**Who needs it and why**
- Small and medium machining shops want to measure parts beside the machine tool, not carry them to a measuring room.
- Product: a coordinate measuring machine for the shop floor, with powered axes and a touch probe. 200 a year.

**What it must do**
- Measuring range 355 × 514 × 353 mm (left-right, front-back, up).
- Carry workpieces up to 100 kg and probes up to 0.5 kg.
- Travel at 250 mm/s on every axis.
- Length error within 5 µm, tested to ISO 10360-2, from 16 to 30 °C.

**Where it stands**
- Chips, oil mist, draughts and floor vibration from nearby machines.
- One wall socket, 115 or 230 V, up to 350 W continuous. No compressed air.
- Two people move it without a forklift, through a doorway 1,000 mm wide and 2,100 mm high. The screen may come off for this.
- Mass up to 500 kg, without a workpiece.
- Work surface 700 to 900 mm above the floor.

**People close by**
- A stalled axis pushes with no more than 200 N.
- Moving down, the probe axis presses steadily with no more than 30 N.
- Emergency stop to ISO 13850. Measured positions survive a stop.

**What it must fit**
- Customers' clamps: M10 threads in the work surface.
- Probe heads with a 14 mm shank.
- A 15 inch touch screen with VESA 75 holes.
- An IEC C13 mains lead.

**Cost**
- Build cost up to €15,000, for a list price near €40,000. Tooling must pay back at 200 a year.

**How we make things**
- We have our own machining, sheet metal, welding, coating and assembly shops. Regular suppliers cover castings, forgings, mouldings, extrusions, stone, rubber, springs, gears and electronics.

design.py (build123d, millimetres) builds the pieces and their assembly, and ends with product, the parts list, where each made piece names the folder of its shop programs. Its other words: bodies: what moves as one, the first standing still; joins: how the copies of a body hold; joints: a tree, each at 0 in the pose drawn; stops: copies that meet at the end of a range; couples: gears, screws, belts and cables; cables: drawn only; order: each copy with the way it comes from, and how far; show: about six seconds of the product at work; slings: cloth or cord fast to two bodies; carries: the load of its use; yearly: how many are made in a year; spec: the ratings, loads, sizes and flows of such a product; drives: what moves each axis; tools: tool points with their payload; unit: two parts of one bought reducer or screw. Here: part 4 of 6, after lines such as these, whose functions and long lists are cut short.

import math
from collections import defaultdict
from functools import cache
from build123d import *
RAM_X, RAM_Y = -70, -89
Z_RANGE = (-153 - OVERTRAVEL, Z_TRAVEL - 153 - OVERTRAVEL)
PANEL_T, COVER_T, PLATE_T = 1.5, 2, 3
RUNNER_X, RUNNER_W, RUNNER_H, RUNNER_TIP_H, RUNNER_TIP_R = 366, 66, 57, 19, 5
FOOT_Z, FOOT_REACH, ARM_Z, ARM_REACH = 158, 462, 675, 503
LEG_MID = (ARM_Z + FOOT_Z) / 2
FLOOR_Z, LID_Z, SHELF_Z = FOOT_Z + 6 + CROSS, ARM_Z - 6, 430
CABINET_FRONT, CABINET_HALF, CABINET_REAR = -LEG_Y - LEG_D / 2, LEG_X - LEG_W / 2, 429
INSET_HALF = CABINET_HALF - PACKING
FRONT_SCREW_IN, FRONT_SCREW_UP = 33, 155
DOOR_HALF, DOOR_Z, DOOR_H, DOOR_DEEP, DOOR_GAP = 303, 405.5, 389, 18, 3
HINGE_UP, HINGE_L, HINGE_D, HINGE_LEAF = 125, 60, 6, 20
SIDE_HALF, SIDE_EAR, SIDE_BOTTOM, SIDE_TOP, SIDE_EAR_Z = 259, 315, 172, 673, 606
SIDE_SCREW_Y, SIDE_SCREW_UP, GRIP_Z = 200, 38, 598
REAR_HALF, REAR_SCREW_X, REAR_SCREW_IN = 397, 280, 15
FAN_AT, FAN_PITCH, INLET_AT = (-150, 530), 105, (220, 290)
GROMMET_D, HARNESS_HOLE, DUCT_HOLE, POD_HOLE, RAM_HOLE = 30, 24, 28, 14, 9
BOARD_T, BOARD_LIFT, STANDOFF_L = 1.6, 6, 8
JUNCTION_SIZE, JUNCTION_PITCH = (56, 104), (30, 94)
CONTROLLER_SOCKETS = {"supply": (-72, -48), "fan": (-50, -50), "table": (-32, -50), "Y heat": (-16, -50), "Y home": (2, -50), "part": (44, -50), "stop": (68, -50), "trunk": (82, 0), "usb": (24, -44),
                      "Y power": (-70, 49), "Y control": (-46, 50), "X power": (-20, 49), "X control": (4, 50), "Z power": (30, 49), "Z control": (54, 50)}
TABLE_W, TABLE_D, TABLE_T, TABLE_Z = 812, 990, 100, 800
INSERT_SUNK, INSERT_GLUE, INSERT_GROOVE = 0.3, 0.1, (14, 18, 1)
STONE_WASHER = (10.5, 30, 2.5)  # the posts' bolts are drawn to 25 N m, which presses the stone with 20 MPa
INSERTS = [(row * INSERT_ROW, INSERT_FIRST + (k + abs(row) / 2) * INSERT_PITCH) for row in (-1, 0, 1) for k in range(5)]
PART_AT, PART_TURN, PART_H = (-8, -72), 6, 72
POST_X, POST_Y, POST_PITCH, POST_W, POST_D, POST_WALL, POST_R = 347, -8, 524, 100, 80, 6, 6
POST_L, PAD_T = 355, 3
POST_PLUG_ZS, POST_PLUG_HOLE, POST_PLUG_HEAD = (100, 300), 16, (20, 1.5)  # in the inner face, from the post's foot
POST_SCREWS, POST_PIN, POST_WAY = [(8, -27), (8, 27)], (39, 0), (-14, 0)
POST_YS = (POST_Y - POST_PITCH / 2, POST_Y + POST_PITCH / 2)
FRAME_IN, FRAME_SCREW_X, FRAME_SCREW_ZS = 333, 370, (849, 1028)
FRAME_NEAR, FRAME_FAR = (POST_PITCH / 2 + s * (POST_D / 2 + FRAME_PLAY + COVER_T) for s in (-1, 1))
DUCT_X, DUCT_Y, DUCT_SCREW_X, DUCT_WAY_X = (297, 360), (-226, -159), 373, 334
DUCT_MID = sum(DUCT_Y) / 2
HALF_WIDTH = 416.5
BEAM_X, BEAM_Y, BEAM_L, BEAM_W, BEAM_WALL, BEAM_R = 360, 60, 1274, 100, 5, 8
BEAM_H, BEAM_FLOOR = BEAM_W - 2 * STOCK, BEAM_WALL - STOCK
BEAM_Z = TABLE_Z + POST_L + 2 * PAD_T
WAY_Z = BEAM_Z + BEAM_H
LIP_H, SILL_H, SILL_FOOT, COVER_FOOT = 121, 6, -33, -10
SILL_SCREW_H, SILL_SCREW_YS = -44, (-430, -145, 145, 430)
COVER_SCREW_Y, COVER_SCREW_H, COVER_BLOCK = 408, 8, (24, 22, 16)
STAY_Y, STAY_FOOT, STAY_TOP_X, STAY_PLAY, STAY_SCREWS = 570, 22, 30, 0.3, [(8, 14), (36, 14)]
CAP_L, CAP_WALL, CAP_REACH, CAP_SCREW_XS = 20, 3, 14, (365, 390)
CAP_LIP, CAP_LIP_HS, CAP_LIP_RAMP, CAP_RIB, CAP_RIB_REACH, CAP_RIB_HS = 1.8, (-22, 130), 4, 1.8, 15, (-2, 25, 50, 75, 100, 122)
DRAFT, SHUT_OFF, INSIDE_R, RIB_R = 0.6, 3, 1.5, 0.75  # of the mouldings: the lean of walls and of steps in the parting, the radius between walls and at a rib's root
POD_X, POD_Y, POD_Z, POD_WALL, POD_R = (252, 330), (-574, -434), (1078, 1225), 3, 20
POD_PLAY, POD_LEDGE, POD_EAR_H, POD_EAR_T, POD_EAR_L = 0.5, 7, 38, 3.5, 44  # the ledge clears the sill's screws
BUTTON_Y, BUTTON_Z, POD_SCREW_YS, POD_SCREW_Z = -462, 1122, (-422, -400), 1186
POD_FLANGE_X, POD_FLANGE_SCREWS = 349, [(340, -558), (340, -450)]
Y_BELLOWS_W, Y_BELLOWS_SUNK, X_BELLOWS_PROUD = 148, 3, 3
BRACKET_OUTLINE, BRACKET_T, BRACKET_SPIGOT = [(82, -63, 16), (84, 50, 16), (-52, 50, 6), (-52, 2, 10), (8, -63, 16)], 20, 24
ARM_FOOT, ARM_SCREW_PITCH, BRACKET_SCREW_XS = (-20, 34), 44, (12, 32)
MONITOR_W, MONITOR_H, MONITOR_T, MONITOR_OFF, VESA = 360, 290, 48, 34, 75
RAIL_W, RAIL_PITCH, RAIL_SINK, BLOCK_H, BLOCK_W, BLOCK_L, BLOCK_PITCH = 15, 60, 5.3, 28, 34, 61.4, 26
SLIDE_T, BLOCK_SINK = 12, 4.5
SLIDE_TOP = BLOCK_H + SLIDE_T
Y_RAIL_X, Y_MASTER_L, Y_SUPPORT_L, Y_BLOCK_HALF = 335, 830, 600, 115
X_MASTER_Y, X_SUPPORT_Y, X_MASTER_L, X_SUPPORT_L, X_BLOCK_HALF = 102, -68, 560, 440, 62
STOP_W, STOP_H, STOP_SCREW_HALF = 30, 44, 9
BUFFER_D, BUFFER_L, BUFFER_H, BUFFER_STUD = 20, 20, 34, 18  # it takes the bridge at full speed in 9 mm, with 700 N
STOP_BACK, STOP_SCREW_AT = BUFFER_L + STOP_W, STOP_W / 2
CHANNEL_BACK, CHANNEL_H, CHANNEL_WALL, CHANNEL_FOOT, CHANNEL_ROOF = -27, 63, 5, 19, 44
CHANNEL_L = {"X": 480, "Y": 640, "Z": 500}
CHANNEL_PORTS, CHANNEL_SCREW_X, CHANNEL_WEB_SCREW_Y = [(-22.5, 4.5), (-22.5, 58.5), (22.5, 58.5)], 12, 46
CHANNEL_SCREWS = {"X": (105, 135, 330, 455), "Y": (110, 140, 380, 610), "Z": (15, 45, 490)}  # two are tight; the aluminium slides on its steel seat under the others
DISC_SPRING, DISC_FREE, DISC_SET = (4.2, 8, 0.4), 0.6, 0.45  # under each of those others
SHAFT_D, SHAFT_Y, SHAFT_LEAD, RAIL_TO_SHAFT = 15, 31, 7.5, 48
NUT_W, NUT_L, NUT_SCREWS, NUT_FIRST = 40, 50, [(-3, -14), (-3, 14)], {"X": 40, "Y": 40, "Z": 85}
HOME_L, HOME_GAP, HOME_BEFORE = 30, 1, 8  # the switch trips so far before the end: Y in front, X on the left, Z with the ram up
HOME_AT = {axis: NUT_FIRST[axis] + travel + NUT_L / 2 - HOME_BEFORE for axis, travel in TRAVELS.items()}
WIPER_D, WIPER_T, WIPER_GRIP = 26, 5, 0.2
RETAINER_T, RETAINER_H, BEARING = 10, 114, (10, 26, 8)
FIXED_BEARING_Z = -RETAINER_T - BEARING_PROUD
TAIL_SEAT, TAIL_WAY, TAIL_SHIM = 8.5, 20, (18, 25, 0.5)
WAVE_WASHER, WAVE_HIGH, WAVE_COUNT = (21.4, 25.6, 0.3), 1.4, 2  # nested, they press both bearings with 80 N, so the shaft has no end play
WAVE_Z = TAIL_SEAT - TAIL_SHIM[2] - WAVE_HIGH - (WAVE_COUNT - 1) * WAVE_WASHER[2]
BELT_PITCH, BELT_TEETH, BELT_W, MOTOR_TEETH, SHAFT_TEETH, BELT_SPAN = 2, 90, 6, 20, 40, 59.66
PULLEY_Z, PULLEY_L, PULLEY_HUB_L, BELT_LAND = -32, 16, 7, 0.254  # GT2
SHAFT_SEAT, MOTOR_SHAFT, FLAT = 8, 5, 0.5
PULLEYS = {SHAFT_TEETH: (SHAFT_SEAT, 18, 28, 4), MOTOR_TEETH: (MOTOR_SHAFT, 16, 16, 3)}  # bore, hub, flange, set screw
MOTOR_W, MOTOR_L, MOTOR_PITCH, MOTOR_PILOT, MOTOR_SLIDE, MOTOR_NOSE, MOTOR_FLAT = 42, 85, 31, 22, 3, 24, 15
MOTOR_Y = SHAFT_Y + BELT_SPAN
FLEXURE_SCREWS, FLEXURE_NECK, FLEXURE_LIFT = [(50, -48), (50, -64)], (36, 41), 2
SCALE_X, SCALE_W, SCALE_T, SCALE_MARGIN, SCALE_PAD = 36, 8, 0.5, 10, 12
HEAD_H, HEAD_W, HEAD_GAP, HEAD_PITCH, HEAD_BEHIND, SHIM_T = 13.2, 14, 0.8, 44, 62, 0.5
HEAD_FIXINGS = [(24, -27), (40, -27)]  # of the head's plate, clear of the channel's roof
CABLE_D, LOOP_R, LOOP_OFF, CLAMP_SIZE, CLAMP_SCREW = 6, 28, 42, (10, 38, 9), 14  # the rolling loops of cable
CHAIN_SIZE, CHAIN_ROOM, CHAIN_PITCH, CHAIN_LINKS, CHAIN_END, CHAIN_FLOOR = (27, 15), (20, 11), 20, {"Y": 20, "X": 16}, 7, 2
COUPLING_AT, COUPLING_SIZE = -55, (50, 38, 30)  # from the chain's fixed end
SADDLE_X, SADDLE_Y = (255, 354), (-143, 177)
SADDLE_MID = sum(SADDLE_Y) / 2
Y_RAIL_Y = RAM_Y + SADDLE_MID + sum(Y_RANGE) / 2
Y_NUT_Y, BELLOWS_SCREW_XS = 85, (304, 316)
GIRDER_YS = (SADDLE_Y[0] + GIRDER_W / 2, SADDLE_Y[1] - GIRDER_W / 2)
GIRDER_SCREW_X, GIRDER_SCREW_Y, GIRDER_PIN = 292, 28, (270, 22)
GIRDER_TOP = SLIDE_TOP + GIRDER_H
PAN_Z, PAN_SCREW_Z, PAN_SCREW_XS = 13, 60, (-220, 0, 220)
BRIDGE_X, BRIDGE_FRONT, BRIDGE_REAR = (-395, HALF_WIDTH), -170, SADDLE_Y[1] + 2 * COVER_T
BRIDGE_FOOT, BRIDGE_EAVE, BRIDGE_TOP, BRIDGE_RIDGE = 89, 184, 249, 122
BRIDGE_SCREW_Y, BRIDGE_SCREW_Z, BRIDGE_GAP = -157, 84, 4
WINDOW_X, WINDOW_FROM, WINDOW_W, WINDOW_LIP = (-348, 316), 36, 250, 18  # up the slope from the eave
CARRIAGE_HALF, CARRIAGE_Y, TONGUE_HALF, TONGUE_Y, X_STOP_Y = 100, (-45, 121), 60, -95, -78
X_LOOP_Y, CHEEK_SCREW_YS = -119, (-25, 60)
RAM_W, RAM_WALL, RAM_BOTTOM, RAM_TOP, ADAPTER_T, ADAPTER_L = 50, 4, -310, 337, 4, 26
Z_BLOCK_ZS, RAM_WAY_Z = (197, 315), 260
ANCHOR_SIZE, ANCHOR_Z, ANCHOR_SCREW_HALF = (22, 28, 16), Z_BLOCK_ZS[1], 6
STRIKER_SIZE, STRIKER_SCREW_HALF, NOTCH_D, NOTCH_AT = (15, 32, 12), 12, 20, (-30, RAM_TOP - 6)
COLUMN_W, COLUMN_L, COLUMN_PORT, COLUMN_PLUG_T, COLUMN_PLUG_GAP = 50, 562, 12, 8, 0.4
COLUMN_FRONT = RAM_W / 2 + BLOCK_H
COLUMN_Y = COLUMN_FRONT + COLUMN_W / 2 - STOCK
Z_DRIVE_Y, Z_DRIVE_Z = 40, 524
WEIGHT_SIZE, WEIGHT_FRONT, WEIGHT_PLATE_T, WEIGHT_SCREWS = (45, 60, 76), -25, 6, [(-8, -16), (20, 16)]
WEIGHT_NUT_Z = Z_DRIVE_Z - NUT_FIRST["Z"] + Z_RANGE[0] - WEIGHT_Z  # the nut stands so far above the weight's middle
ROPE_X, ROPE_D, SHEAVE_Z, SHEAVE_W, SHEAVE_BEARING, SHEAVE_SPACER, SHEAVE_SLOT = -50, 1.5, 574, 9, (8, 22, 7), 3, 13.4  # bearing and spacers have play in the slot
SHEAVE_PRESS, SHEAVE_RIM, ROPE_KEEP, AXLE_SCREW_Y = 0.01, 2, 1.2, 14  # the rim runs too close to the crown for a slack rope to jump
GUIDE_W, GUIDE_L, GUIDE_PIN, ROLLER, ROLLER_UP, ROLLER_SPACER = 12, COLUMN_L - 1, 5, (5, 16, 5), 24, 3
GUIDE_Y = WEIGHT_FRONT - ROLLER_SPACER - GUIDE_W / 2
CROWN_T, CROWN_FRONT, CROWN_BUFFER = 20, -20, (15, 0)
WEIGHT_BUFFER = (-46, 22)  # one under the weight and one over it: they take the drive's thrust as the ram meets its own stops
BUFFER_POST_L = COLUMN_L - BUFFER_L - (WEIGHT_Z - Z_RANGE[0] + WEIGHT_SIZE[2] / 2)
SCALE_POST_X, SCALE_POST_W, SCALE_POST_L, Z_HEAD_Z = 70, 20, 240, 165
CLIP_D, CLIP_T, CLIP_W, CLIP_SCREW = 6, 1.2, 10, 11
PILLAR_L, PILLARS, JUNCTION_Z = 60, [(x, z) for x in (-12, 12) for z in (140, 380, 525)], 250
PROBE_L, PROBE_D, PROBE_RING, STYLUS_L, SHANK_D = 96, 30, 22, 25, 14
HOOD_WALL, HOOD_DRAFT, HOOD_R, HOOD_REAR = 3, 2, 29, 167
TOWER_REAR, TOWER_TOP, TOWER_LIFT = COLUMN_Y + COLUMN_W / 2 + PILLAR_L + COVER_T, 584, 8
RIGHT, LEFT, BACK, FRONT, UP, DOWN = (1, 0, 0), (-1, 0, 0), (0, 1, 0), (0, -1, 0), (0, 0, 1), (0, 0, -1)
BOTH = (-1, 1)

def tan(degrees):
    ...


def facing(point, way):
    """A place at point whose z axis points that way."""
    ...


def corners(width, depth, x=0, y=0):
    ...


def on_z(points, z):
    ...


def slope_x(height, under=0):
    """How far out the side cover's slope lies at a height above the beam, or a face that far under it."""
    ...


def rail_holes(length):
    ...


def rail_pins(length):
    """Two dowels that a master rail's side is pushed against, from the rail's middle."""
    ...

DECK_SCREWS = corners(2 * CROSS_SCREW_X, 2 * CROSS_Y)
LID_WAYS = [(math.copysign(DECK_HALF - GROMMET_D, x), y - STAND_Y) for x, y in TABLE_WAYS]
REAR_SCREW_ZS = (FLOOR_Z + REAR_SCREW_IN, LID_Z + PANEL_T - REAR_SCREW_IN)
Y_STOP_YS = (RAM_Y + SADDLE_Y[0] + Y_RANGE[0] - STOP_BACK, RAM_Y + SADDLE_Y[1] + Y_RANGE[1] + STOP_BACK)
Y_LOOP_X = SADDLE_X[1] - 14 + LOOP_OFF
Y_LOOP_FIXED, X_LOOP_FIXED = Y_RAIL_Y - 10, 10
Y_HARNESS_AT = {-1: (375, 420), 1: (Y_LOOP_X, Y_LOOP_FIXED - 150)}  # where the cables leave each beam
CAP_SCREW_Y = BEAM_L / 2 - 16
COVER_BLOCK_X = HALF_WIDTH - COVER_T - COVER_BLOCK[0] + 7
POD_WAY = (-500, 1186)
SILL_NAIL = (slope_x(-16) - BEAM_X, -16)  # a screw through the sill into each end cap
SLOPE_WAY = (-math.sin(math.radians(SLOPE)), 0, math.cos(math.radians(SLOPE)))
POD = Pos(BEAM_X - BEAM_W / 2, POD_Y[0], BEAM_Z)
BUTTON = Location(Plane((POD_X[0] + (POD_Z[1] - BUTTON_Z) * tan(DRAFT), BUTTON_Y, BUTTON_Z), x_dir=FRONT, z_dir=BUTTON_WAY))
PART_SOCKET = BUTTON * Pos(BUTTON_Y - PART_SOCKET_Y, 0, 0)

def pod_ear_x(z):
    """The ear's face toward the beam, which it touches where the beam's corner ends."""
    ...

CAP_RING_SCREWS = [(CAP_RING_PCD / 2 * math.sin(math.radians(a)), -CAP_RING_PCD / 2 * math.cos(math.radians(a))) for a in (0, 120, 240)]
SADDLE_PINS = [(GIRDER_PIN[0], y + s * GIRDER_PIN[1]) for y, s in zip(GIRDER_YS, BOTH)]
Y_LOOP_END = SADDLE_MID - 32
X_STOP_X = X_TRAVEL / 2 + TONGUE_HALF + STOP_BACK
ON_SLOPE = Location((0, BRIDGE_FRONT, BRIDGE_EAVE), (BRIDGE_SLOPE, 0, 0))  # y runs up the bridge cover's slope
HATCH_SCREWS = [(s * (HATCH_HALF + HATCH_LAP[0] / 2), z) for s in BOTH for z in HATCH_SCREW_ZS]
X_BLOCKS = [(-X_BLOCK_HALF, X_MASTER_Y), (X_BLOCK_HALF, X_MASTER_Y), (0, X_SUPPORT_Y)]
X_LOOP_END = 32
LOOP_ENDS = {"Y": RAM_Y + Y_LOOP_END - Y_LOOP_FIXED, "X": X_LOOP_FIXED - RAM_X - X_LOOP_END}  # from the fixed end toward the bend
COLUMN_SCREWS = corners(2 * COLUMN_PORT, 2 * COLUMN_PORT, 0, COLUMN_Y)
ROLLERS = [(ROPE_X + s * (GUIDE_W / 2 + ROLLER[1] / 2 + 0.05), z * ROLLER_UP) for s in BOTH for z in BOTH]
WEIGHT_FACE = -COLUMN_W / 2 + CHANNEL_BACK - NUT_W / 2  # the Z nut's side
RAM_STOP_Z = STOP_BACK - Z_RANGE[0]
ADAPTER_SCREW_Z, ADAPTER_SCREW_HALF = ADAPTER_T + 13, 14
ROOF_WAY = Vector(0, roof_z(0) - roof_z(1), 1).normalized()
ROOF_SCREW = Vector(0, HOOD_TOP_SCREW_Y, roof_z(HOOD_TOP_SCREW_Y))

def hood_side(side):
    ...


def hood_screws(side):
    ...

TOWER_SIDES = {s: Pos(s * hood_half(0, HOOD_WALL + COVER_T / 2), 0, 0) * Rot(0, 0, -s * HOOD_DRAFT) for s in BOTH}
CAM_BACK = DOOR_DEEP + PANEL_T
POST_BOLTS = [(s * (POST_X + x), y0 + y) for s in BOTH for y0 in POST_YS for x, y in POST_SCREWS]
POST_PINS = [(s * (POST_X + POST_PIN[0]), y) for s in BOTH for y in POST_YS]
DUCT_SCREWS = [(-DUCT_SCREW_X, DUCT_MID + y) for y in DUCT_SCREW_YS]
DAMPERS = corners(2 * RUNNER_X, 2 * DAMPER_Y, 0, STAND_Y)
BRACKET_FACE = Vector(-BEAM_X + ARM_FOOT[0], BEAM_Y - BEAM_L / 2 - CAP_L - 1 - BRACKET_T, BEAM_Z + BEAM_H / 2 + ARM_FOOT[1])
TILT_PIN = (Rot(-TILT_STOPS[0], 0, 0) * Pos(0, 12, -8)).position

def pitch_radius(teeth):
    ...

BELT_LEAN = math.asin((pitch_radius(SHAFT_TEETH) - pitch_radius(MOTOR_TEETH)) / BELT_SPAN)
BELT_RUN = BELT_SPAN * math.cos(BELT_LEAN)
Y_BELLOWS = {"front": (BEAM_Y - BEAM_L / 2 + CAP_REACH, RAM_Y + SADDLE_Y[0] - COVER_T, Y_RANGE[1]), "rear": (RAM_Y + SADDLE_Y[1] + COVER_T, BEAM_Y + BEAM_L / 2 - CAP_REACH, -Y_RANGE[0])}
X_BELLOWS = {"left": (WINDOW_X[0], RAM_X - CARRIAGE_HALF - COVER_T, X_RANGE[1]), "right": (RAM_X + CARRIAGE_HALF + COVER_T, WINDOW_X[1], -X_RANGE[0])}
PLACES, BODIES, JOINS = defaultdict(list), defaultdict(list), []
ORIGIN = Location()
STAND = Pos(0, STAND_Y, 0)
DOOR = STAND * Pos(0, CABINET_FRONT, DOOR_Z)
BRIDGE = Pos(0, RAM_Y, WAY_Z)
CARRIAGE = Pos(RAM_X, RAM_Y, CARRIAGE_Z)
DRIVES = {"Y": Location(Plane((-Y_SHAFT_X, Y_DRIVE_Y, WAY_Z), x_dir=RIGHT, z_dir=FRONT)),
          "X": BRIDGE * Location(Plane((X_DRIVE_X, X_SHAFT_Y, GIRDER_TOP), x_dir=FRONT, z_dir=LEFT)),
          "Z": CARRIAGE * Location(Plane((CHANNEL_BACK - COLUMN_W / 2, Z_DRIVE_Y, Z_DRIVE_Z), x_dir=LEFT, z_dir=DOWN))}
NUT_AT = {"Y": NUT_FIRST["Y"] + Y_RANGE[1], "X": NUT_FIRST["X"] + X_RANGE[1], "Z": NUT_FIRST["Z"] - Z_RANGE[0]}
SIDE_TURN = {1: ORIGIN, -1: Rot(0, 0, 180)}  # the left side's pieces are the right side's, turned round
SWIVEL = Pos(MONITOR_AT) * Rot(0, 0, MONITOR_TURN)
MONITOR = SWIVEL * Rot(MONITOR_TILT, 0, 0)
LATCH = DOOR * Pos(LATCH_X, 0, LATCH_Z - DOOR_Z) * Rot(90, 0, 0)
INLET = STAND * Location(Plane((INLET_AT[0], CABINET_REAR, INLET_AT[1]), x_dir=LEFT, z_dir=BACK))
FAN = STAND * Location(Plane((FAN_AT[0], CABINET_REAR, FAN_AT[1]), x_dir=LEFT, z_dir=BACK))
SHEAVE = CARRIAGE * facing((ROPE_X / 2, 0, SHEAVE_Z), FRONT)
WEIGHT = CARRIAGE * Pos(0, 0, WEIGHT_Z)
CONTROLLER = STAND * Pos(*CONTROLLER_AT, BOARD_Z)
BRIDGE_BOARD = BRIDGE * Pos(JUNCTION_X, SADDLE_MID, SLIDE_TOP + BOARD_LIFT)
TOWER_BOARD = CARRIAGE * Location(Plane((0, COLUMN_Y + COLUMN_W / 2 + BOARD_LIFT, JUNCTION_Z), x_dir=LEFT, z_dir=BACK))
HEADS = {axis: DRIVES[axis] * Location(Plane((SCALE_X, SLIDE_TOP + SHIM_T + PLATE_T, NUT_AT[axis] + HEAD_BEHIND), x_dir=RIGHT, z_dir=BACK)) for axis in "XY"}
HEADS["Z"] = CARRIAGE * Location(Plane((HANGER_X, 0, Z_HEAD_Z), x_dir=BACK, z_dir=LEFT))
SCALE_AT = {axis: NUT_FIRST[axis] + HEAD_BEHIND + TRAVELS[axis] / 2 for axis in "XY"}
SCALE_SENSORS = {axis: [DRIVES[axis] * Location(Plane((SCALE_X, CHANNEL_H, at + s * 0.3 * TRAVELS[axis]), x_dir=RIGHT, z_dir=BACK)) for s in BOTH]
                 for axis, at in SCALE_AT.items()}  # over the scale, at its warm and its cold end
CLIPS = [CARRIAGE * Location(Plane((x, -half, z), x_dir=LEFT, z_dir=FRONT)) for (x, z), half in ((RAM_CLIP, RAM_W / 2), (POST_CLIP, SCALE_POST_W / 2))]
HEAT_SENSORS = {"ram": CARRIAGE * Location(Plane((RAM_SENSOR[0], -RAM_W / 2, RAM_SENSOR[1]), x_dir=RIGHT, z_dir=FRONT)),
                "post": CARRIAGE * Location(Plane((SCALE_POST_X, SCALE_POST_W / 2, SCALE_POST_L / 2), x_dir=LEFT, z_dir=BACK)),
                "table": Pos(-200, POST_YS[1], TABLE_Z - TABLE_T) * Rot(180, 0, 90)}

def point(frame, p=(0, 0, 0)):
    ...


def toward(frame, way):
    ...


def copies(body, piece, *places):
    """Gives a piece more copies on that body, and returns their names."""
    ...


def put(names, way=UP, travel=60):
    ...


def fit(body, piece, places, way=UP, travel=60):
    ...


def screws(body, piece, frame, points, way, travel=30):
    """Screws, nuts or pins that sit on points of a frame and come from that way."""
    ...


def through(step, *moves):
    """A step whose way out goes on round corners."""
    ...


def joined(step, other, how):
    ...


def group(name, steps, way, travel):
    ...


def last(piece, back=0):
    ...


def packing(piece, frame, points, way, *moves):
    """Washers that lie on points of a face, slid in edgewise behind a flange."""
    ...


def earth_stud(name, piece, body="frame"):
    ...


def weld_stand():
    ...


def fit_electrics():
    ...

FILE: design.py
def close_cabinet():
    lid, hinges = STAND * Pos(0, 0, LID_Z), [DOOR * Pos(-DOOR_HALF, 0, s * HINGE_UP) for s in BOTH]
    steps = group("lid", [
        fit("frame", "Lid", [lid]),
        joined(screws("frame", "Clinch nut", lid, [(s * REAR_SCREW_X, CABINET_REAR - 2 * PANEL_T, PANEL_T - REAR_SCREW_IN) for s in BOTH], FRONT), "Lid-1", "press"),
        joined(fit("frame", "Grommet", [lid * Pos(x, y, 0) for x, y in LID_WAYS]), "Lid-1", "snap"),
        *earth_stud("lid", "Lid-1")], UP, 100)
    steps += [screws("frame", "Button screw M5x12", lid, on_z(DECK_SCREWS, PANEL_T), UP)]
    front = [fit("frame", "Front panel", [DOOR]), fit("door", "Door", [DOOR], FRONT), *earth_stud("front", "Front panel-1"), *earth_stud("door", "Door-1", "door")]
    for hinge in hinges:
        front += [put(copies("frame", "Hinge fixed leaf", hinge) + copies("door", "Hinge door leaf", hinge), BACK)]
        JOINS.extend([[last("Hinge fixed leaf"), "Front panel-1", "weld"], [last("Hinge door leaf"), "Door-1", "weld"]])
    front += [put(copies("door", "Latch body", LATCH) + copies("latch", "Latch handle", LATCH), FRONT),
              screws("door", "Latch nut", LATCH, [(0, 0, -PANEL_T)], DOWN), fit("latch", "Latch cam", [LATCH], BACK),
              screws("latch", "Button screw M4x8", LATCH, [(0, 0, -CAM_BACK - 2.5)], DOWN)]
    steps += group("front", front, FRONT, 250)
    for s in BOTH:
        fixings = [(CABINET_FRONT + FRONT_SCREW_IN, LEG_MID + j * FRONT_SCREW_UP) for j in BOTH]
        steps += [packing("Washer M5", STAND, [(s * CABINET_HALF, y, z) for y, z in fixings], (-s, 0, 0), (0, 25, 0), (-30 * s, 0, 0), (0, 900, 0)),
                  screws("frame", "Button screw M5x12", STAND, [(s * (INSET_HALF - PANEL_T), y, z) for y, z in fixings], (-s, 0, 0))]
    fan_screws = corners(FAN_PITCH, FAN_PITCH)
    steps += group("rear", [
        fit("frame", "Rear cover", [STAND * Pos(0, CABINET_REAR, LEG_MID)]),
        joined(fit("frame", "Mains inlet", [INLET], BACK), "Rear cover-1", "snap"),
        joined(fit("frame", "Inlet boot", [INLET], FRONT), "Mains inlet-1", "press"),
        *earth_stud("rear", "Rear cover-1"),
        fit("frame", "Fan", [FAN * Pos(0, 0, -PANEL_T - 25)], FRONT),
        fit("frame", "Fan filter", [FAN], BACK),
        screws("frame", "Button screw M4x35", FAN, on_z(fan_screws, PLATE_T), UP, 50),
        screws("frame", "Lock nut M4", FAN, on_z(fan_screws, -PANEL_T - 25), DOWN)], BACK, 200)
    steps += [screws("frame", "Button screw M4x8", STAND, [(s * REAR_SCREW_X, CABINET_REAR, z) for s in BOTH for z in REAR_SCREW_ZS], BACK)]
    for k, (s, side) in enumerate(zip(BOTH, ("left", "right")), 1):
        panel = STAND * SIDE_TURN[s] * Pos(RUNNER_X + RUNNER_W / 2 + PANEL_T, 0, 0)
        steps += group(f"{side} panel", [fit("frame", "Side panel", [panel * Pos(0, 0, SIDE_BOTTOM)]), *earth_stud(side, f"Side panel-{k}")], (s, 0, 0), 60)
        steps += [screws("frame", "Button screw M4x10", panel, [(0, j * SIDE_SCREW_Y, z) for j in BOTH for z in (FOOT_Z + SIDE_SCREW_UP, ARM_Z - SIDE_SCREW_UP)], RIGHT)]
    return steps


def raise_posts():
    posts = [Pos(s * POST_X, y, TABLE_Z) * SIDE_TURN[s] for s in BOTH for y in POST_YS]
    steps = group("table", [
        fit("frame", "Granite", [Pos(0, 0, TABLE_Z)]),
        joined(fit("frame", "Table insert", [Pos(x, y, TABLE_Z - INSERT_SUNK) for x, y in INSERTS]), "Granite-1", "glue"),
        joined(fit("frame", "Temperature sensor", [HEAT_SENSORS["table"]], DOWN), "Granite-1", "glue"),
        joined(screws("frame", "Dowel 8x24", ORIGIN, on_z(POST_PINS, TABLE_Z - 10), UP), "Granite-1", "glue"),
        fit("frame", "Isolator pad", posts), fit("frame", "Post", [p * Pos(0, 0, PAD_T) for p in posts]),
        screws("frame", "Large washer M10", ORIGIN, on_z(POST_BOLTS, TABLE_Z - TABLE_T), DOWN),
        screws("frame", "Hex bolt M10x130", ORIGIN, on_z(POST_BOLTS, TABLE_Z - TABLE_T - STONE_WASHER[2]), DOWN, 150)], UP, 100)  # a spanner reaches them from the side, over the runner
    steps += [joined(screws("frame", "Post plug", post, [(-POST_W / 2, 0, PAD_T + z) for z in POST_PLUG_ZS], LEFT), f"Post-{k}", "press") for k, post in enumerate(posts, 1)]
    JOINS.extend(["Granite-1", f"Damper-{k + 1}", "rests"] for k in range(len(DAMPERS)))
    steps += [fit("frame", "Cable duct", [Pos(-DUCT_X[1], DUCT_MID, TABLE_Z)], UP, 400), screws("frame", "Button screw M4x8", ORIGIN, on_z(DUCT_SCREWS, TABLE_Z + COVER_T), UP)]
    steps += [screws("frame", "Dowel 8x24", ORIGIN, on_z(POST_PINS[::2], BEAM_Z - PAD_T - 14), UP), fit("frame", "Isolator pad", [p * Pos(0, 0, PAD_T + POST_L) for p in posts])]
    JOINS.extend([name, f"Post-{k}", "press"] for k, name in zip((1, 3), steps[-2]["put"]))
    for s, name, d, at, way in ((-1, "Left beam", DUCT_HOLE, (-DUCT_WAY_X, DUCT_MID, BEAM_Z), DOWN), (1, "Right beam", POD_HOLE, (BEAM_X - BEAM_W / 2, *POD_WAY), LEFT)):
        bushes = [(d, at, way), (HARNESS_HOLE, (s * (POST_X + POST_WAY[0]), POST_YS[1], BEAM_Z), DOWN), (HARNESS_HOLE, (s * Y_HARNESS_AT[s][0], Y_HARNESS_AT[s][1], WAY_Z), UP)]
        steps += group(name.lower(), [fit("frame", name, [Pos(s * BEAM_X, BEAM_Y, BEAM_Z)])]
                       + [joined(screws("frame", f"Cable bush {d}", ORIGIN, [at], way), f"{name}-1", "press") for d, at, way in bushes], UP, 60)
    steps += [screws("frame", "Cap screw M10x30", ORIGIN, on_z(POST_BOLTS, BEAM_Z + BEAM_FLOOR), UP, 140), screws("frame", "Button screw M4x8", ORIGIN, on_z(DUCT_SCREWS, BEAM_Z - COVER_T), DOWN)]
    for s in BOTH:
        frame, x = Pos(s * HALF_WIDTH, POST_Y, TABLE_Z) * SIDE_TURN[s], FRAME_SCREW_X - HALF_WIDTH
        steps += [fit("frame", "Side frame", [frame], (s, 0, 0), 110)]
        for j in BOTH:
            steps += [packing("Washer M4", frame, [(x, j * (POST_PITCH - POST_D) / 2, z - TABLE_Z) for z in FRAME_SCREW_ZS], (0, -j, 0), (-150, 0, 0)),
                      screws("frame", "Button screw M4x8 black", frame, [(x, j * FRAME_NEAR, z - TABLE_Z) for z in FRAME_SCREW_ZS], (0, -j, 0))]
    return steps


def guide(name, body, slide, frame, length, blocks, pinned_to=None):
    """A rail along the frame's x, its screws, and the blocks run on from its end."""
    pins = [joined(screws(body, "Dowel 4x8", frame, on_z(rail_pins(length), -BEAM_FLOOR), UP), pinned_to, "press")] if pinned_to else []
    return [*pins, fit(body, f"{name} rail", [frame], toward(frame, UP)),
            screws(body, "Cap screw M4x16", frame, [(x, 0, RAIL_W - RAIL_SINK) for x in rail_holes(length)], UP),
            fit(slide, f"{name} block", [frame * Pos(x, 0, 0) for x in blocks], toward(frame, RIGHT), length + BLOCK_L)]


def end_stop(body, frame):
    """A block whose buffer points along the frame's x."""
    return [fit(body, "Stop block", [frame], toward(frame, UP)),
            screws(body, "Cap screw M4x50", frame, [(STOP_SCREW_AT, s * STOP_SCREW_HALF, STOP_H) for s in BOTH], UP, 60),
            screws(body, "Buffer", frame, [(STOP_W, 0, BUFFER_H)], RIGHT, BUFFER_STUD + 2)]


def belt_turns():
    """The angles at which the large and the small pulley take the belt's teeth, from the belt's own x."""
    leave = math.pi / 2 - BELT_LEAN
    first = (math.ceil(BELT_RUN / BELT_PITCH - 0.5) + 0.5) * BELT_PITCH - BELT_RUN
    return math.degrees(leave + BELT_PITCH / 2 / pitch_radius(SHAFT_TEETH)), math.degrees(leave - first / pitch_radius(MOTOR_TEETH))


def drive_module(axis, body, slide):
    frame, length, shaft, rotor = DRIVES[axis], CHANNEL_L[axis], f"{axis} shaft", f"{axis} rotor"
    head, tail, above = toward(frame, DOWN), toward(frame, UP), toward(frame, BACK)
    belt = frame * Pos(0, SHAFT_Y, 0) * Rot(0, 0, 90)
    large, small = (belt * Pos(x, 0, 0) * Rot(0, 0, turn) for x, turn in zip((0, BELT_SPAN), belt_turns()))
    nut, motor, home = frame * Pos(0, SHAFT_Y, NUT_AT[axis]), frame * Pos(0, MOTOR_Y, 0), SHAFT_Y + NUT_W / 2 + HOME_GAP

    def bearing(z, way):
        step = put(copies(shaft, "Shaft bearing inner ring", large * Pos(0, 0, z)) + copies(body, "Shaft bearing outer ring", large * Pos(0, 0, z)), way)
        JOINS.append([step["put"][0], f"{axis} drive shaft-1", "press"])
        return step

    inner = [put(copies(shaft, f"{axis} drive shaft", large) + copies(slide, f"{axis} ring nut", nut))]
    inner += [joined(fit(slide, "Wiper", [nut * Pos(0, 0, z)], way, length), f"{axis} ring nut-1", "glue") for z, way in ((NUT_L / 2, tail), (-NUT_L / 2 - WIPER_T, head))]
    inner += [bearing(length + WAVE_Z - BEARING[2], tail)]
    steps = [fit(body, f"{axis} channel", [frame])]
    if axis != "Z":
        inner += [fit(slide, "Flexure", [nut], toward(frame, RIGHT)), screws(slide, "Button screw M4x8", nut, [(NUT_W / 2 + COVER_T, y, z) for y, z in NUT_SCREWS], RIGHT)]
        scale = frame * Location(Plane((SCALE_X, CHANNEL_H - CHANNEL_WALL, SCALE_AT[axis]), x_dir=RIGHT, z_dir=FRONT))
        steps += [joined(fit(body, f"{axis} scale", [scale], toward(frame, FRONT)), f"{axis} channel-1", "glue"), joined(fit(body, "Temperature sensor", SCALE_SENSORS[axis], above), f"{axis} channel-1", "glue")]
    steps += group(f"{axis} shaft set", inner, toward(frame, RIGHT), 90)
    end = frame * Pos(0, SHAFT_Y, length)
    steps += group(f"{axis} tail", [fit(body, "Tail retainer", [frame * Pos(0, 0, length)], tail), fit(body, "Shim ring", [end * Pos(0, 0, TAIL_SEAT - TAIL_SHIM[2])], head, 20),
                                    *[fit(body, "Wave washer", [end * Pos(0, 0, WAVE_Z + k * WAVE_WASHER[2])], head, 20) for k in reversed(range(WAVE_COUNT))]], tail, 60)
    steps += [screws(body, "Cap screw M4x20", frame, on_z(CHANNEL_PORTS, length + RETAINER_T), UP),
              fit(body, "Motor retainer", [frame], head), screws(body, "Cap screw M4x20", frame, on_z(CHANNEL_PORTS, -RETAINER_T), DOWN),
              bearing(FIXED_BEARING_Z, head), screws(shaft, "Lock nut M10", large, [(0, 0, FIXED_BEARING_Z)], DOWN),
              fit(body, "Bearing cap", [frame * Pos(0, SHAFT_Y, FIXED_BEARING_Z)], head), screws(body, "Cap screw M3x8", frame, [(x, SHAFT_Y + y, FIXED_BEARING_Z - COVER_T) for x, y in CAP_RING_SCREWS], DOWN),
              put(copies(body, "Motor", motor) + copies(rotor, "Motor rotor", small), tail), screws(body, "Cap screw M3x14", motor, on_z(corners(MOTOR_PITCH, MOTOR_PITCH), -RETAINER_T), DOWN)]
    hub_first = Pos(0, 0, PULLEY_Z + PULLEY_L + PULLEY_HUB_L) * Rot(180, 0, 0)  # on the motor's short shaft
    for turns, piece, teeth, place in ((shaft, "Shaft pulley", SHAFT_TEETH, large * Pos(0, 0, PULLEY_Z)), (rotor, "Motor pulley", MOTOR_TEETH, small * hub_first)):
        bore, _, _, screw = PULLEYS[teeth]
        steps += [fit(turns, piece, [place], head), screws(turns, f"Set screw M{screw}x5", place, [(bore / 2 - FLAT + 5, 0, PULLEY_HUB_L / 2)], RIGHT, 8)]
    steps += [{"put": copies(body, "Timing belt", belt * Pos(0, 0, PULLEY_Z + (PULLEY_L + PULLEY_HUB_L) / 2)), "in_place": "wound"}]  # it is slipped over the pulleys with the motor slid in
    return steps + [screws(body, "Home switch", frame, [(0, home, HOME_AT[axis])], BACK), screws(body, "Lock nut M8", frame, [(0, CHANNEL_H, HOME_AT[axis])], BACK)]


def channel_screws(axis, body, x, y, way):
    """Two screws hold a channel; the others press it down by disc springs, with 210 N each."""
    points = [Vector(x, y, z) for z in CHANNEL_SCREWS[axis]]
    return [screws(body, "Disc spring", DRIVES[axis], points[2:], way, 80),
            screws(body, "Cap screw M4x10", DRIVES[axis], points[:2] + [p + Vector(way) * DISC_SET for p in points[2:]], way, 80)]


def level_drive(axis, body, slide):
    """The X or Y drive, and then the read head, which slides in under its roof."""
    frame, head, aside = DRIVES[axis], HEADS[axis], toward(DRIVES[axis], RIGHT)
    steps = [fit(slide, "Flexure pad", [frame * Pos(0, SLIDE_TOP, NUT_AT[axis])])]
    steps += group(f"{axis} drive", drive_module(axis, body, slide), UP, 150) + channel_screws(axis, body, CHANNEL_SCREW_X, CHANNEL_WALL, BACK)
    steps += [screws(slide, "Button screw M4x10", frame, [(x, SLIDE_TOP + FLEXURE_LIFT + COVER_T, NUT_AT[axis] + z) for x, z in FLEXURE_SCREWS], BACK),
              through(fit(slide, "Head shim", [head], aside, 25), (0, 0, 150))]
    steps += group(f"{axis} head", [fit(slide, "Head plate", [head]), fit(slide, "Read head", [head]), screws(slide, "Cap screw M3x6", head, [(0, s * HEAD_PITCH / 2, PLATE_T) for s in BOTH], UP)], aside, 25)
    steps[-1] = through(steps[-1], (0, 0, 150))
    return steps + [screws(slide, "Cap screw M3x8", head, on_z(HEAD_FIXINGS, 0), UP)]


LOOPS = {"Y": Pos(Y_LOOP_X, Y_LOOP_FIXED, WAY_Z) * Rot(0, 0, 90), "X": BRIDGE * Pos(X_LOOP_FIXED, X_LOOP_Y, GIRDER_TOP) * Rot(0, 0, 180)}


def cable_loop(axis, body, slide, bracket):
    """Coupling, chain and the clamp at each end of it."""
    coupling = LOOPS[axis] * Pos(COUPLING_AT, 0, 0)
    steps = [fit(body, "Harness coupling", [coupling]), screws(body, "Button screw M4x35", coupling, [(0, s * CLAMP_SCREW, COUPLING_SIZE[2]) for s in BOTH], UP, 50),
             fit(slide, "Loop bracket", [bracket]), screws(slide, "Button screw M4x8", bracket, [(0, s * 6, COVER_T) for s in BOTH], UP),
             put(copies(body, f"{axis} chain fixed end", LOOPS[axis]) + copies(slide, f"{axis} chain moving end", LOOPS[axis] * Pos(LOOP_ENDS[axis], 0, 2 * LOOP_R)), toward(bracket, RIGHT), 80)]
    for on, x, z in ((body, 0, 0), (slide, LOOP_ENDS[axis], 2 * LOOP_R)):
        clamp = LOOPS[axis] * Pos(x, 0, z + CHAIN_FLOOR)
        steps += [fit(on, "Cable clamp", [clamp], UP, 30), screws(on, "Button screw M4x20", clamp, [(0, s * CLAMP_SCREW, CLAMP_SIZE[2]) for s in BOTH], UP)]
    return steps + [screws(slide, "Lock nut M4", clamp, [(0, s * CLAMP_SCREW, -CHAIN_FLOOR - COVER_T) for s in BOTH], DOWN, 9)]


def lay_y_ways():
    drawn = RAM_Y + SADDLE_MID - Y_RAIL_Y
    steps = guide("Y master", "frame", "bridge", Pos(-Y_RAIL_X, Y_RAIL_Y, WAY_Z) * Rot(0, 0, 90), Y_MASTER_L, [drawn + s * Y_BLOCK_HALF for s in BOTH], "Left beam-1")
    steps += guide("Y support", "frame", "bridge", Pos(Y_RAIL_X, Y_RAIL_Y, WAY_Z) * Rot(0, 0, 90), Y_SUPPORT_L, [drawn])
    for y, s in zip(Y_STOP_YS, BOTH):
        steps += end_stop("frame", Pos(-Y_RAIL_X, y, WAY_Z) * Rot(0, 0, -90 * s))
    for s in BOTH:
        beam = Pos(s * BEAM_X, BEAM_Y, WAY_Z) * SIDE_TURN[s]
        blocks = [beam * Pos(HALF_WIDTH - COVER_T - BEAM_X, j * COVER_SCREW_Y, 0) for j in BOTH]
        sill = [fit("frame", "Way sill", [beam]), joined(fit("frame", "Lower track", [beam], toward(beam, -Vector(SLOPE_WAY)), 10), last("Way sill"), "weld")]
        steps += group(last("Way sill").lower(), sill, (-s, 0, 0), 60)
        steps += [screws("frame", "Button screw M4x8", beam, [(-BEAM_W / 2 - COVER_T, y, SILL_SCREW_H) for y in SILL_SCREW_YS], LEFT),
                  fit("frame", "Cover block", blocks), screws("frame", "Cap screw M4x20", beam, [(COVER_BLOCK_X - BEAM_X, j * COVER_SCREW_Y + k * 6, COVER_BLOCK[2]) for j in BOTH for k in BOTH], UP),
                  fit("frame", "Cover stay", [beam * Pos(0, j * STAY_Y, 0) for j in BOTH]), screws("frame", "Button screw M4x8", beam, [(x, j * STAY_Y + y, PLATE_T) for j in BOTH for x, y in STAY_SCREWS], UP)]
        for j, cap in zip(BOTH, ("End cap A", "End cap B")):
            nail = Vector(SILL_NAIL[0], j * (BEAM_L / 2 - CAP_REACH / 2), SILL_NAIL[1])
            steps += [fit("frame", cap, [beam * Pos(0, j * BEAM_L / 2, 0)], toward(beam, (0, j, 0))), screws("frame", "Button screw M4x8", beam, [(x - BEAM_X, j * CAP_SCREW_Y, CAP_WALL - (BEAM_L / 2 - CAP_SCREW_Y) * tan(DRAFT)) for x in CAP_SCREW_XS], UP),
                      screws("frame", "Button screw M4x10", beam, [nail], SLOPE_WAY),
                      screws("frame", "Lock nut M4", beam, [nail - Vector(SLOPE_WAY) * (COVER_T + CAP_LIP - CAP_REACH / 2 * tan(DRAFT))], -Vector(SLOPE_WAY), 6.5)]
            steps[-1] = through(steps[-1], toward(beam, (0, -40 * j, 0)), toward(beam, (35, 0, 0)), (0, 0, 200))
    return steps


def junction_board(body, board):
    holes_at = corners(*JUNCTION_PITCH)
    return [screws(body, "Pillar M3x6", board, on_z(holes_at, -BOARD_LIFT), UP, 15), fit(body, "Junction board", [board], toward(board, UP), 15),
            screws(body, "Button screw M3x6", board, on_z(holes_at, BOARD_T), UP, 15)]


def build_bridge():
    inner = [fit("bridge", "Front girder", [BRIDGE * Pos(0, GIRDER_YS[0], SLIDE_TOP) * SIDE_TURN[-1]])]
    for s, saddle_name in zip(BOTH, ("Left saddle", "Right saddle")):
        inner += [fit("bridge", saddle_name, [BRIDGE * Pos(s * Y_RAIL_X, 0, BLOCK_H)], DOWN)]
    inner += [fit("bridge", "Rear girder", [BRIDGE * Pos(0, GIRDER_YS[1], SLIDE_TOP)])]
    inner += [joined(screws("bridge", "Dowel 6x20", BRIDGE, [(s * x, y, SLIDE_TOP + 8) for x, y in SADDLE_PINS], DOWN), f"{name} saddle-1", "press") for s, name in zip(BOTH, ("Left", "Right"))]
    inner += [screws("bridge", "Cap screw M5x20", BRIDGE, [(x, y, BLOCK_H) for mid in GIRDER_YS for x, y in corners(2 * GIRDER_SCREW_X, 2 * GIRDER_SCREW_Y, 0, mid)], DOWN)]
    inner += guide("X master", "bridge", "carriage", BRIDGE * Pos(0, X_MASTER_Y, GIRDER_TOP), X_MASTER_L, [RAM_X + s * X_BLOCK_HALF for s in BOTH], "Rear girder-1")
    inner += guide("X support", "bridge", "carriage", BRIDGE * Pos(0, X_SUPPORT_Y, GIRDER_TOP), X_SUPPORT_L, [RAM_X])
    for s in BOTH:
        inner += end_stop("bridge", BRIDGE * Pos(s * X_STOP_X, X_STOP_Y, GIRDER_TOP) * SIDE_TURN[-s])
    inner += junction_board("bridge", BRIDGE_BOARD)
    inner += [fit("bridge", "Belly pan", [BRIDGE], DOWN, 120)]
    for y, j in zip(SADDLE_Y, BOTH):
        inner += [screws("bridge", "Button screw M4x8 black", BRIDGE, [(x, y + j * COVER_T, PAN_SCREW_Z) for x in PAN_SCREW_XS], (0, j, 0))]
    blocks = [(-Y_RAIL_X, SADDLE_MID + s * Y_BLOCK_HALF) for s in BOTH] + [(Y_RAIL_X, SADDLE_MID)]
    steps = group("bridge", inner, UP, 200) + [screws("bridge", "Cap screw M4x12", BRIDGE, [p for at in blocks for p in on_z(corners(BLOCK_PITCH, BLOCK_PITCH, *at), SLIDE_TOP - BLOCK_SINK)], UP)]
    steps += level_drive("Y", "frame", "bridge")
    for y, j in zip(SADDLE_Y, BOTH):
        steps += [fit("bridge", "Bellows plate", [BRIDGE * Pos(s * BEAM_X, y + j * COVER_T / 2, 0) * SIDE_TURN[s] for s in BOTH], (0, j, 0)),
                  screws("bridge", "Button screw M4x8", BRIDGE, [(s * x, y + j * COVER_T, BLOCK_H + SLIDE_T / 2) for s in BOTH for x in BELLOWS_SCREW_XS], (0, j, 0))]
    return steps + cable_loop("Y", "frame", "bridge", BRIDGE * Pos(Y_LOOP_X - LOOP_OFF, Y_LOOP_END, SLIDE_TOP))


def build_tower():
    under = -SLIDE_T
    column = CARRIAGE * Pos(0, COLUMN_Y, 0)
    inner = [fit("carriage", "Carriage plate", [CARRIAGE]), joined(screws("carriage", "Dowel 4x16", column, [(0, COLUMN_PORT, -9)], UP), "Carriage plate-1", "press")]
    inner += group("column", [fit("carriage", "Column", [column])] + [joined(fit("carriage", "Column plug", [column * end], way), "Column-1", "weld")
                                                                      for end, way in ((ORIGIN, DOWN), (Pos(0, 0, COLUMN_L) * Rot(0, 180, 0), UP))], UP, 60)
    inner += [screws("carriage", "Cap screw M6x20", CARRIAGE, on_z(COLUMN_SCREWS, under), DOWN), screws("carriage", "Buffer", CARRIAGE, [(*WEIGHT_BUFFER, 0)], UP)]
    inner += guide("Z", "carriage", "ram", CARRIAGE * Location(Plane((0, COLUMN_FRONT, COLUMN_L / 2), x_dir=UP, z_dir=FRONT)), X_MASTER_L, [z - COLUMN_L / 2 for z in Z_BLOCK_ZS], "Column-1")
    inner += [fit("carriage", "Roller rail", [CARRIAGE * Pos(ROPE_X, GUIDE_Y, 0)]), screws("carriage", "Cap screw M5x20", CARRIAGE, [(ROPE_X, GUIDE_Y, under)], DOWN),
              fit("carriage", "Scale post", [CARRIAGE * Pos(SCALE_POST_X, 0, 0)]), screws("carriage", "Cap screw M6x20", CARRIAGE, [(SCALE_POST_X, 0, under)], DOWN),
              joined(fit("carriage", "Temperature sensor", [HEAT_SENSORS["post"]], BACK), "Scale post-1", "glue")]
    steps = group("tower", inner, UP, 150) + [screws("carriage", "Cap screw M4x12", CARRIAGE, [p for at in X_BLOCKS for p in on_z(corners(BLOCK_PITCH, BLOCK_PITCH, *at), -BLOCK_SINK)], UP)]
    steps += level_drive("X", "bridge", "carriage") + cable_loop("X", "bridge", "carriage", CARRIAGE * Pos(X_LOOP_END, X_LOOP_Y + LOOP_OFF, 0) * Rot(0, 0, -90))
    steps += group("Z drive", drive_module("Z", "carriage", "weight"), UP, 600)
    steps += channel_screws("Z", "carriage", CHANNEL_BACK + CHANNEL_WALL, CHANNEL_WEB_SCREW_Y, RIGHT)
    weight = [fit("weight", "Counterweight", [WEIGHT]), screws("weight", "Rope stud", WEIGHT, [(ROPE_X, 0, WEIGHT_SIZE[2] / 2)], UP),
              screws("weight", "Roller spacer", WEIGHT, [(x, WEIGHT_FRONT, z) for x, z in ROLLERS], FRONT)]
    for k, (x, z) in enumerate(ROLLERS, 1):
        roller = WEIGHT * facing((x, WEIGHT_FRONT - ROLLER_SPACER, z), FRONT)
        weight += [put(copies("weight", "Roller inner ring", roller) + copies(f"roller {k}", "Roller outer ring", roller), FRONT)]
    weight += [screws("weight", "Cap screw M5x16", WEIGHT, [(x, WEIGHT_FRONT - ROLLER_SPACER - ROLLER[2], z) for x, z in ROLLERS], FRONT)]
    steps += group("weight", weight, UP, 400)
    steps += [fit("weight", "Weight plate", [WEIGHT * Pos(WEIGHT_FACE, 0, 0)], LEFT), screws("weight", "Cap screw M5x12", WEIGHT, [(WEIGHT_FACE - WEIGHT_PLATE_T, y, z) for y, z in WEIGHT_SCREWS], LEFT),
              screws("weight", "Cap screw M4x12", WEIGHT, [(WEIGHT_FACE - WEIGHT_PLATE_T, Z_DRIVE_Y + SHAFT_Y + y, WEIGHT_NUT_Z + z) for y, z in NUT_SCREWS], LEFT)]
    for s in BOTH:
        steps += [fit("carriage", "Cheek", [CARRIAGE * Pos(s * (CARRIAGE_HALF + COVER_T / 2), 0, 0)], (s, 0, 0)),
                  screws("carriage", "Button screw M4x8", CARRIAGE, [(s * (CARRIAGE_HALF + COVER_T), y, under / 2) for y in CHEEK_SCREW_YS], (s, 0, 0))]
    return steps + hang_ram()

def hang_ram():
    half, lock = RAM_W / 2, RAM_BOTTOM + ADAPTER_SCREW_Z
    scale = CARRIAGE * Location(Plane((half, 0, Z_HEAD_Z - sum(Z_RANGE) / 2), x_dir=BACK, z_dir=RIGHT))
    anchor = CARRIAGE * Pos(0, 0, ANCHOR_Z)
    steps = group("ram", [fit("ram", "Ram", [CARRIAGE]), joined(fit("ram", "Z scale", [scale], RIGHT), "Ram-1", "glue"), fit("ram", "Rope anchor", [anchor]),
                          screws("ram", "Button screw M4x10", anchor, [(s * ANCHOR_SCREW_HALF, -half, 0) for s in BOTH], FRONT), screws("ram", "Rope stud", anchor, [(0, 0, ANCHOR_SIZE[2] / 2)], UP),
                          joined(screws("ram", f"Cable bush {RAM_HOLE}", CARRIAGE, [(0, -half, RAM_WAY_Z)], FRONT), "Ram-1", "press"),
                          joined(fit("ram", "Temperature sensor", [HEAT_SENSORS["ram"]], FRONT), "Ram-1", "glue")], UP, 900)
    steps += [fit("ram", "Probe adapter", [CARRIAGE * Pos(0, 0, RAM_BOTTOM)], DOWN), screws("ram", "Button screw M4x10 black", CARRIAGE, [(-half, s * ADAPTER_SCREW_HALF, lock) for s in BOTH], LEFT)]
    steps += [screws("ram", "Cap screw M4x8", CARRIAGE, [(x, half - RAM_WALL, z) for up in Z_BLOCK_ZS for x, z in corners(BLOCK_PITCH, BLOCK_PITCH, 0, up)], FRONT, 70)]
    steps += [fit("ram", "Striker", [CARRIAGE * Pos(0, 0, RAM_TOP)]), screws("ram", "Button screw M4x10", CARRIAGE, [(half, s * STRIKER_SCREW_HALF, RAM_TOP - STRIKER_SIZE[2] / 2) for s in BOTH], RIGHT)]
    for body, clip in zip(("ram", "carriage"), CLIPS):
        steps += [fit(body, "P-clip", [clip], FRONT, 30), screws(body, "Button screw M4x8", clip, [(CLIP_SCREW, 0, 2 * CLIP_T)], UP)]
    steps += end_stop("ram", CARRIAGE * Location(Plane((0, -half, RAM_STOP_Z), x_dir=DOWN, z_dir=FRONT)))
    steps += group("Z head", [fit("carriage", "Head hanger", [CARRIAGE * Pos(SCALE_POST_X, 0, SCALE_POST_L)]), fit("carriage", "Read head", [HEADS["Z"]], LEFT),
                              screws("carriage", "Cap screw M3x6", HEADS["Z"], [(0, s * HEAD_PITCH / 2, PLATE_T) for s in BOTH], UP)], UP, 400)
    steps += [screws("carriage", "Cap screw M6x12", CARRIAGE, [(SCALE_POST_X, 0, SCALE_POST_L + PLATE_T)], UP)]
    top, bearing, wide = COLUMN_L + CROWN_T, SHEAVE * Pos(0, 0, -SHEAVE_BEARING[2] / 2), SHEAVE_BEARING[2] / 2
    crown = [fit("carriage", "Crown", [CARRIAGE * Pos(0, 0, COLUMN_L)]), screws("carriage", "Buffer", CARRIAGE, [(*CROWN_BUFFER, COLUMN_L)], DOWN),
             joined(screws("carriage", "Dowel 5x30", CARRIAGE, [(ROPE_X, GUIDE_Y, top)], DOWN, 40), "Crown-1", "press"),
             fit("carriage", "Buffer post", [CARRIAGE * Pos(*WEIGHT_BUFFER, COLUMN_L - BUFFER_POST_L)], DOWN), screws("carriage", "Cap screw M6x35", CARRIAGE, [(*WEIGHT_BUFFER, top)], UP, 50),
             screws("carriage", "Buffer", CARRIAGE, [(*WEIGHT_BUFFER, COLUMN_L - BUFFER_POST_L)], DOWN)]
    crown += group("sheave", [fit("sheave", "Sheave", [SHEAVE]), put(copies("carriage", "Sheave bearing inner ring", bearing) + copies("sheave", "Sheave bearing outer ring", bearing), FRONT),
                              fit("carriage", "Sheave spacer", [SHEAVE * Pos(0, 0, wide)], FRONT), fit("carriage", "Sheave spacer", [SHEAVE * Pos(0, 0, -wide - SHEAVE_SPACER)], BACK)], UP, 60)
    JOINS.append(["Sheave bearing outer ring-1", "Sheave-1", "press"])
    crown += [screws("carriage", "Dowel 8x50", CARRIAGE, [(ROPE_X / 2, CROWN_FRONT + 40, SHEAVE_Z)], FRONT, 50),  # it is drawn out by its end to change the rope
              screws("carriage", "Set screw M4x5", CARRIAGE, [(ROPE_X / 2, AXLE_SCREW_Y, SHEAVE_Z + SHEAVE_BEARING[0] / 2 + 5)], UP)]
    steps += group("crown", crown, UP, 120)
    return steps + [screws("carriage", "Cap screw M6x35", CARRIAGE, on_z(COLUMN_SCREWS, top), UP, 50)]


def y_bellows_place(side, which):
    start, end, _ = Y_BELLOWS[which]
    high = (SILL_H + LIP_H) / 2
    return Location(Plane((side * slope_x(high, Y_BELLOWS_SUNK), start, WAY_Z + high), x_dir=BACK, z_dir=(side * SLOPE_WAY[0], 0, SLOPE_WAY[2])))


def fit_covers():
    steps = []
    for s in BOTH:
        beam, up_slope = Pos(s * BEAM_X, BEAM_Y, WAY_Z) * SIDE_TURN[s], (s * SLOPE_WAY[2], 0, -SLOPE_WAY[0])
        for which, cap, k in zip(Y_BELLOWS, ("End cap A", "End cap B")[::s], (0, 2)):
            bellows = fit("bridge" if k else "frame", f"Y bellows {which}", [y_bellows_place(s, which)], up_slope, 170)
            steps += [joined(joined(bellows, f"{cap}-{(s + 3) // 2}", "glue"), f"Bellows plate-{k + (s + 3) // 2}", "glue")]
        cover = [fit("frame", "Way cover", [beam]), joined(fit("frame", "Upper track", [beam], DOWN, 150), last("Way cover"), "weld")]
        steps += group(last("Way cover").lower(), cover, up_slope, 200)
        steps += [screws("frame", "Button screw M4x8", beam, [(HALF_WIDTH - BEAM_X, j * COVER_SCREW_Y, COVER_SCREW_H) for j in BOTH], RIGHT)]
    ledge = [(x, BRIDGE_SCREW_Y) for x in PAN_SCREW_XS]
    steps += group("bridge cover", [fit("bridge", "Bridge cover", [BRIDGE]), joined(screws("bridge", "Clinch nut", BRIDGE, on_z(ledge, BRIDGE_FOOT + COVER_T), UP), "Bridge cover-1", "press"),
                                    joined(screws("bridge", "Clinch nut", BRIDGE, [(x, BRIDGE_REAR - COVER_T, z) for x, z in HATCH_SCREWS], FRONT), "Bridge cover-1", "press")], UP, 200)
    steps[-1] = through(steps[-1], (0, 55, 0), (0, 0, 500))  # clear of the Z motor
    steps += [screws("bridge", "Button screw M4x8 black", BRIDGE, on_z(ledge, BRIDGE_FOOT - COVER_T), DOWN),
              screws("bridge", "Button screw M4x10", BRIDGE, [(x, BRIDGE_REAR, BRIDGE_SCREW_Z) for x in PAN_SCREW_XS], BACK),
              fit("bridge", "Bridge hatch", [BRIDGE * Pos(0, BRIDGE_REAR, 0)], BACK), screws("bridge", "Button screw M4x8", BRIDGE, [(x, BRIDGE_REAR + COVER_T, z) for x, z in HATCH_SCREWS], BACK)]
    for k, (which, (start, _, _)) in enumerate(X_BELLOWS.items(), 1):
        bellows = fit("carriage", f"X bellows {which}", [BRIDGE * ON_SLOPE * Pos(start, WINDOW_FROM + WINDOW_W / 2, X_BELLOWS_PROUD)], toward(ON_SLOPE, UP), 30)
        steps += [joined(joined(bellows, "Bridge cover-1", "glue"), f"Cheek-{k}", "glue")]
    steps += junction_board("carriage", TOWER_BOARD)
    steps += [screws("carriage", "Pillar M5x60", CARRIAGE, [(x, COLUMN_Y + COLUMN_W / 2, z) for x, z in PILLARS], BACK)]
    fixings = [(hood_screws(s), hood_side(s)) for s in BOTH] + [([ROOF_SCREW], ROOF_WAY)]
    tower = [fit("carriage", "Tower back", [CARRIAGE])] + [joined(fit("carriage", "Tower side", [CARRIAGE * TOWER_SIDES[s]], (s, 0, 0)), "Tower back-1", "weld") for s in BOTH]
    tower += [joined(screws("carriage", "Clinch nut", CARRIAGE, [p - way * (HOOD_WALL + COVER_T) for p in points], -way), sheet, "press")
              for (points, way), sheet in zip(fixings, ("Tower side-1", "Tower side-2", "Tower back-1"))]
    steps += group("tower cover", tower, UP, 600)
    steps += [screws("carriage", "Button screw M5x10 black", CARRIAGE, [(x, TOWER_REAR, z) for x, z in PILLARS], BACK)]
    steps += group("hood", [fit("carriage", "Hood", [CARRIAGE]), joined(fit("carriage", "Fascia", [CARRIAGE], (0, -0.7, 0.7)), "Hood-1", "glue")], FRONT, 400)
    return steps + [screws("carriage", "Button screw M4x10", CARRIAGE, points, way) for points, way in fixings]


def fit_controls():
    inner, front = BEAM_X - BEAM_W / 2, BEAM_Y - BEAM_L / 2
    middle, ear = BEAM_Z + BEAM_H / 2, POD_EAR_T - pod_ear_x(POD_SCREW_Z - BEAM_Z)
    steps = group("pod", [fit("frame", "Stop pod", [POD]), put(copies("frame", "Stop button body", BUTTON) + copies("stop button", "Stop button head", BUTTON), toward(BUTTON, UP)),
                          through(screws("frame", "Stop button nut", BUTTON, [(0, 0, -POD_WALL)], DOWN, 14), (0, 0, 130)),
                          fit("frame", "Stop button contacts", [BUTTON], toward(BUTTON, BACK), 130), fit("frame", "Part socket", [PART_SOCKET], toward(BUTTON, UP)),
                          through(screws("frame", "Part socket nut", PART_SOCKET, [(0, 0, -POD_WALL)], DOWN, 16), (0, 0, 130))], DOWN, 100)
    steps += [screws("frame", "Button screw M4x10", ORIGIN, [(inner - ear, y, POD_SCREW_Z) for y in POD_SCREW_YS], LEFT),
              screws("frame", "Button screw M4x8", ORIGIN, on_z(POD_FLANGE_SCREWS, BEAM_Z - POD_WALL), DOWN)]
    for s, j, beam_name in ((1, -1, "Right"), (1, 1, "Right"), (-1, 1, "Left")):
        plug = Location(Plane((s * BEAM_X, BEAM_Y + j * BEAM_L / 2, middle), x_dir=RIGHT, z_dir=(0, j, 0)))
        steps += [joined(fit("frame", "Beam plug", [plug], (0, j, 0)), f"{beam_name} beam-1", "press")]
    steps += [fit("frame", "Monitor bracket", [Pos(-BEAM_X, front, middle)], FRONT), screws("frame", "Button screw M6x16 black", ORIGIN, [(x - BEAM_X, front + BRACKET_SPIGOT / 2, BEAM_Z) for x in BRACKET_SCREW_XS], DOWN)]
    steps += [put(copies("frame", "Monitor arm", Pos(BRACKET_FACE)) + copies("monitor yoke", "Monitor yoke", SWIVEL) + copies("monitor", "Monitor plate", MONITOR), FRONT),
              screws("frame", "Button screw M6x16 black", Pos(BRACKET_FACE), [(s * ARM_SCREW_PITCH / 2, -6, 0) for s in BOTH], FRONT),
              joined(screws("monitor", "Dowel 4x24", MONITOR, [TILT_PIN - (12, 0, 0)], RIGHT), "Monitor plate-1", "press"),
              put(copies("monitor", "Monitor", MONITOR) + copies("monitor", "Screen", MONITOR), toward(MONITOR, FRONT)),
              screws("monitor", "Button screw M4x10 black", MONITOR, [(x, PLATE_T - MONITOR_OFF, z) for x, z in corners(VESA, VESA)], BACK, 15)]
    probe = CARRIAGE * Pos(0, 0, RAM_BOTTOM)
    tip = probe * Pos(0, 0, -PROBE_L)
    steps += [put(copies("ram", "Probe head", probe) + copies("ram", "Probe ring", tip * Pos(0, 0, PROBE_RING - 4)) + copies("ram", "Probe module", tip), DOWN),
              screws("ram", "Set screw M5x12", probe, [(0, SHANK_D / 2 + 12, ADAPTER_SCREW_Z)], BACK),
              put(copies("ram", "Stylus", tip) + copies("ram", "Ruby ball", tip * Pos(0, 0, 1.5 - STYLUS_L)), DOWN, 20)]
    JOINS.append(["Ruby ball-1", "Stylus-1", "glue"])
    return steps + [joined(fit("frame", "Test part", [Pos(*PART_AT, TABLE_Z) * Rot(0, 0, PART_TURN)], FRONT, 600), "Granite-1", "rests")]


# Castors, dampers, the shafts' nuts, set screws, rope studs, the screws on disc springs and all screws on the moving links go in with medium threadlocker; the sheave's bearing with retaining compound.
ORDER = weld_stand() + fit_electrics() + close_cabinet() + raise_posts() + lay_y_ways() + build_bridge() + build_tower() + fit_covers() + fit_controls()


# ---------------------------------------------------------------- cables

def on(body, frame, *points):
    return [(body, Vector(point(frame, p))) for p in points]


def cable(d, corners_on, finish="black rubber", radius=None):
    """A cable through corners (body, point) or (body, point, radius); the others are rounded at a little over three diameters."""
    radius, spots = radius or 3.2 * d, [corner[1] for corner in corners_on]
    ways = [(b - a).normalized() for a, b in zip(spots, spots[1:])]
    points = [(corners_on[0][0], spots[0], ways[0])]
    for (body, p, *own), a, b in zip(corners_on[1:], ways, ways[1:]):
        reach = (own[0] if own else radius) * math.tan(math.radians(a.get_angle(b)) / 2)
        points += [(body, p - a * reach, a), (body, p + b * reach, b)]
    points.append((corners_on[-1][0], spots[-1], ways[-1]))
    points = [p for p, q in zip(points, [*points[1:], None]) if q is None or (q[1] - p[1]).length > 0.5]
    return {"d": d, "finish": finish, "through": [[body, [round(v, 1) for v in p], [round(v, 3) for v in way]] for body, p, way in points]}


def plug(body, board, at, high):
    """From a plug on a board, straight out to that height above it."""
    return on(body, board, (*at, PLUG_H), (*at, high))


def at_controller(socket, high):
    return plug("frame", CONTROLLER, CONTROLLER_SOCKETS[socket], high)
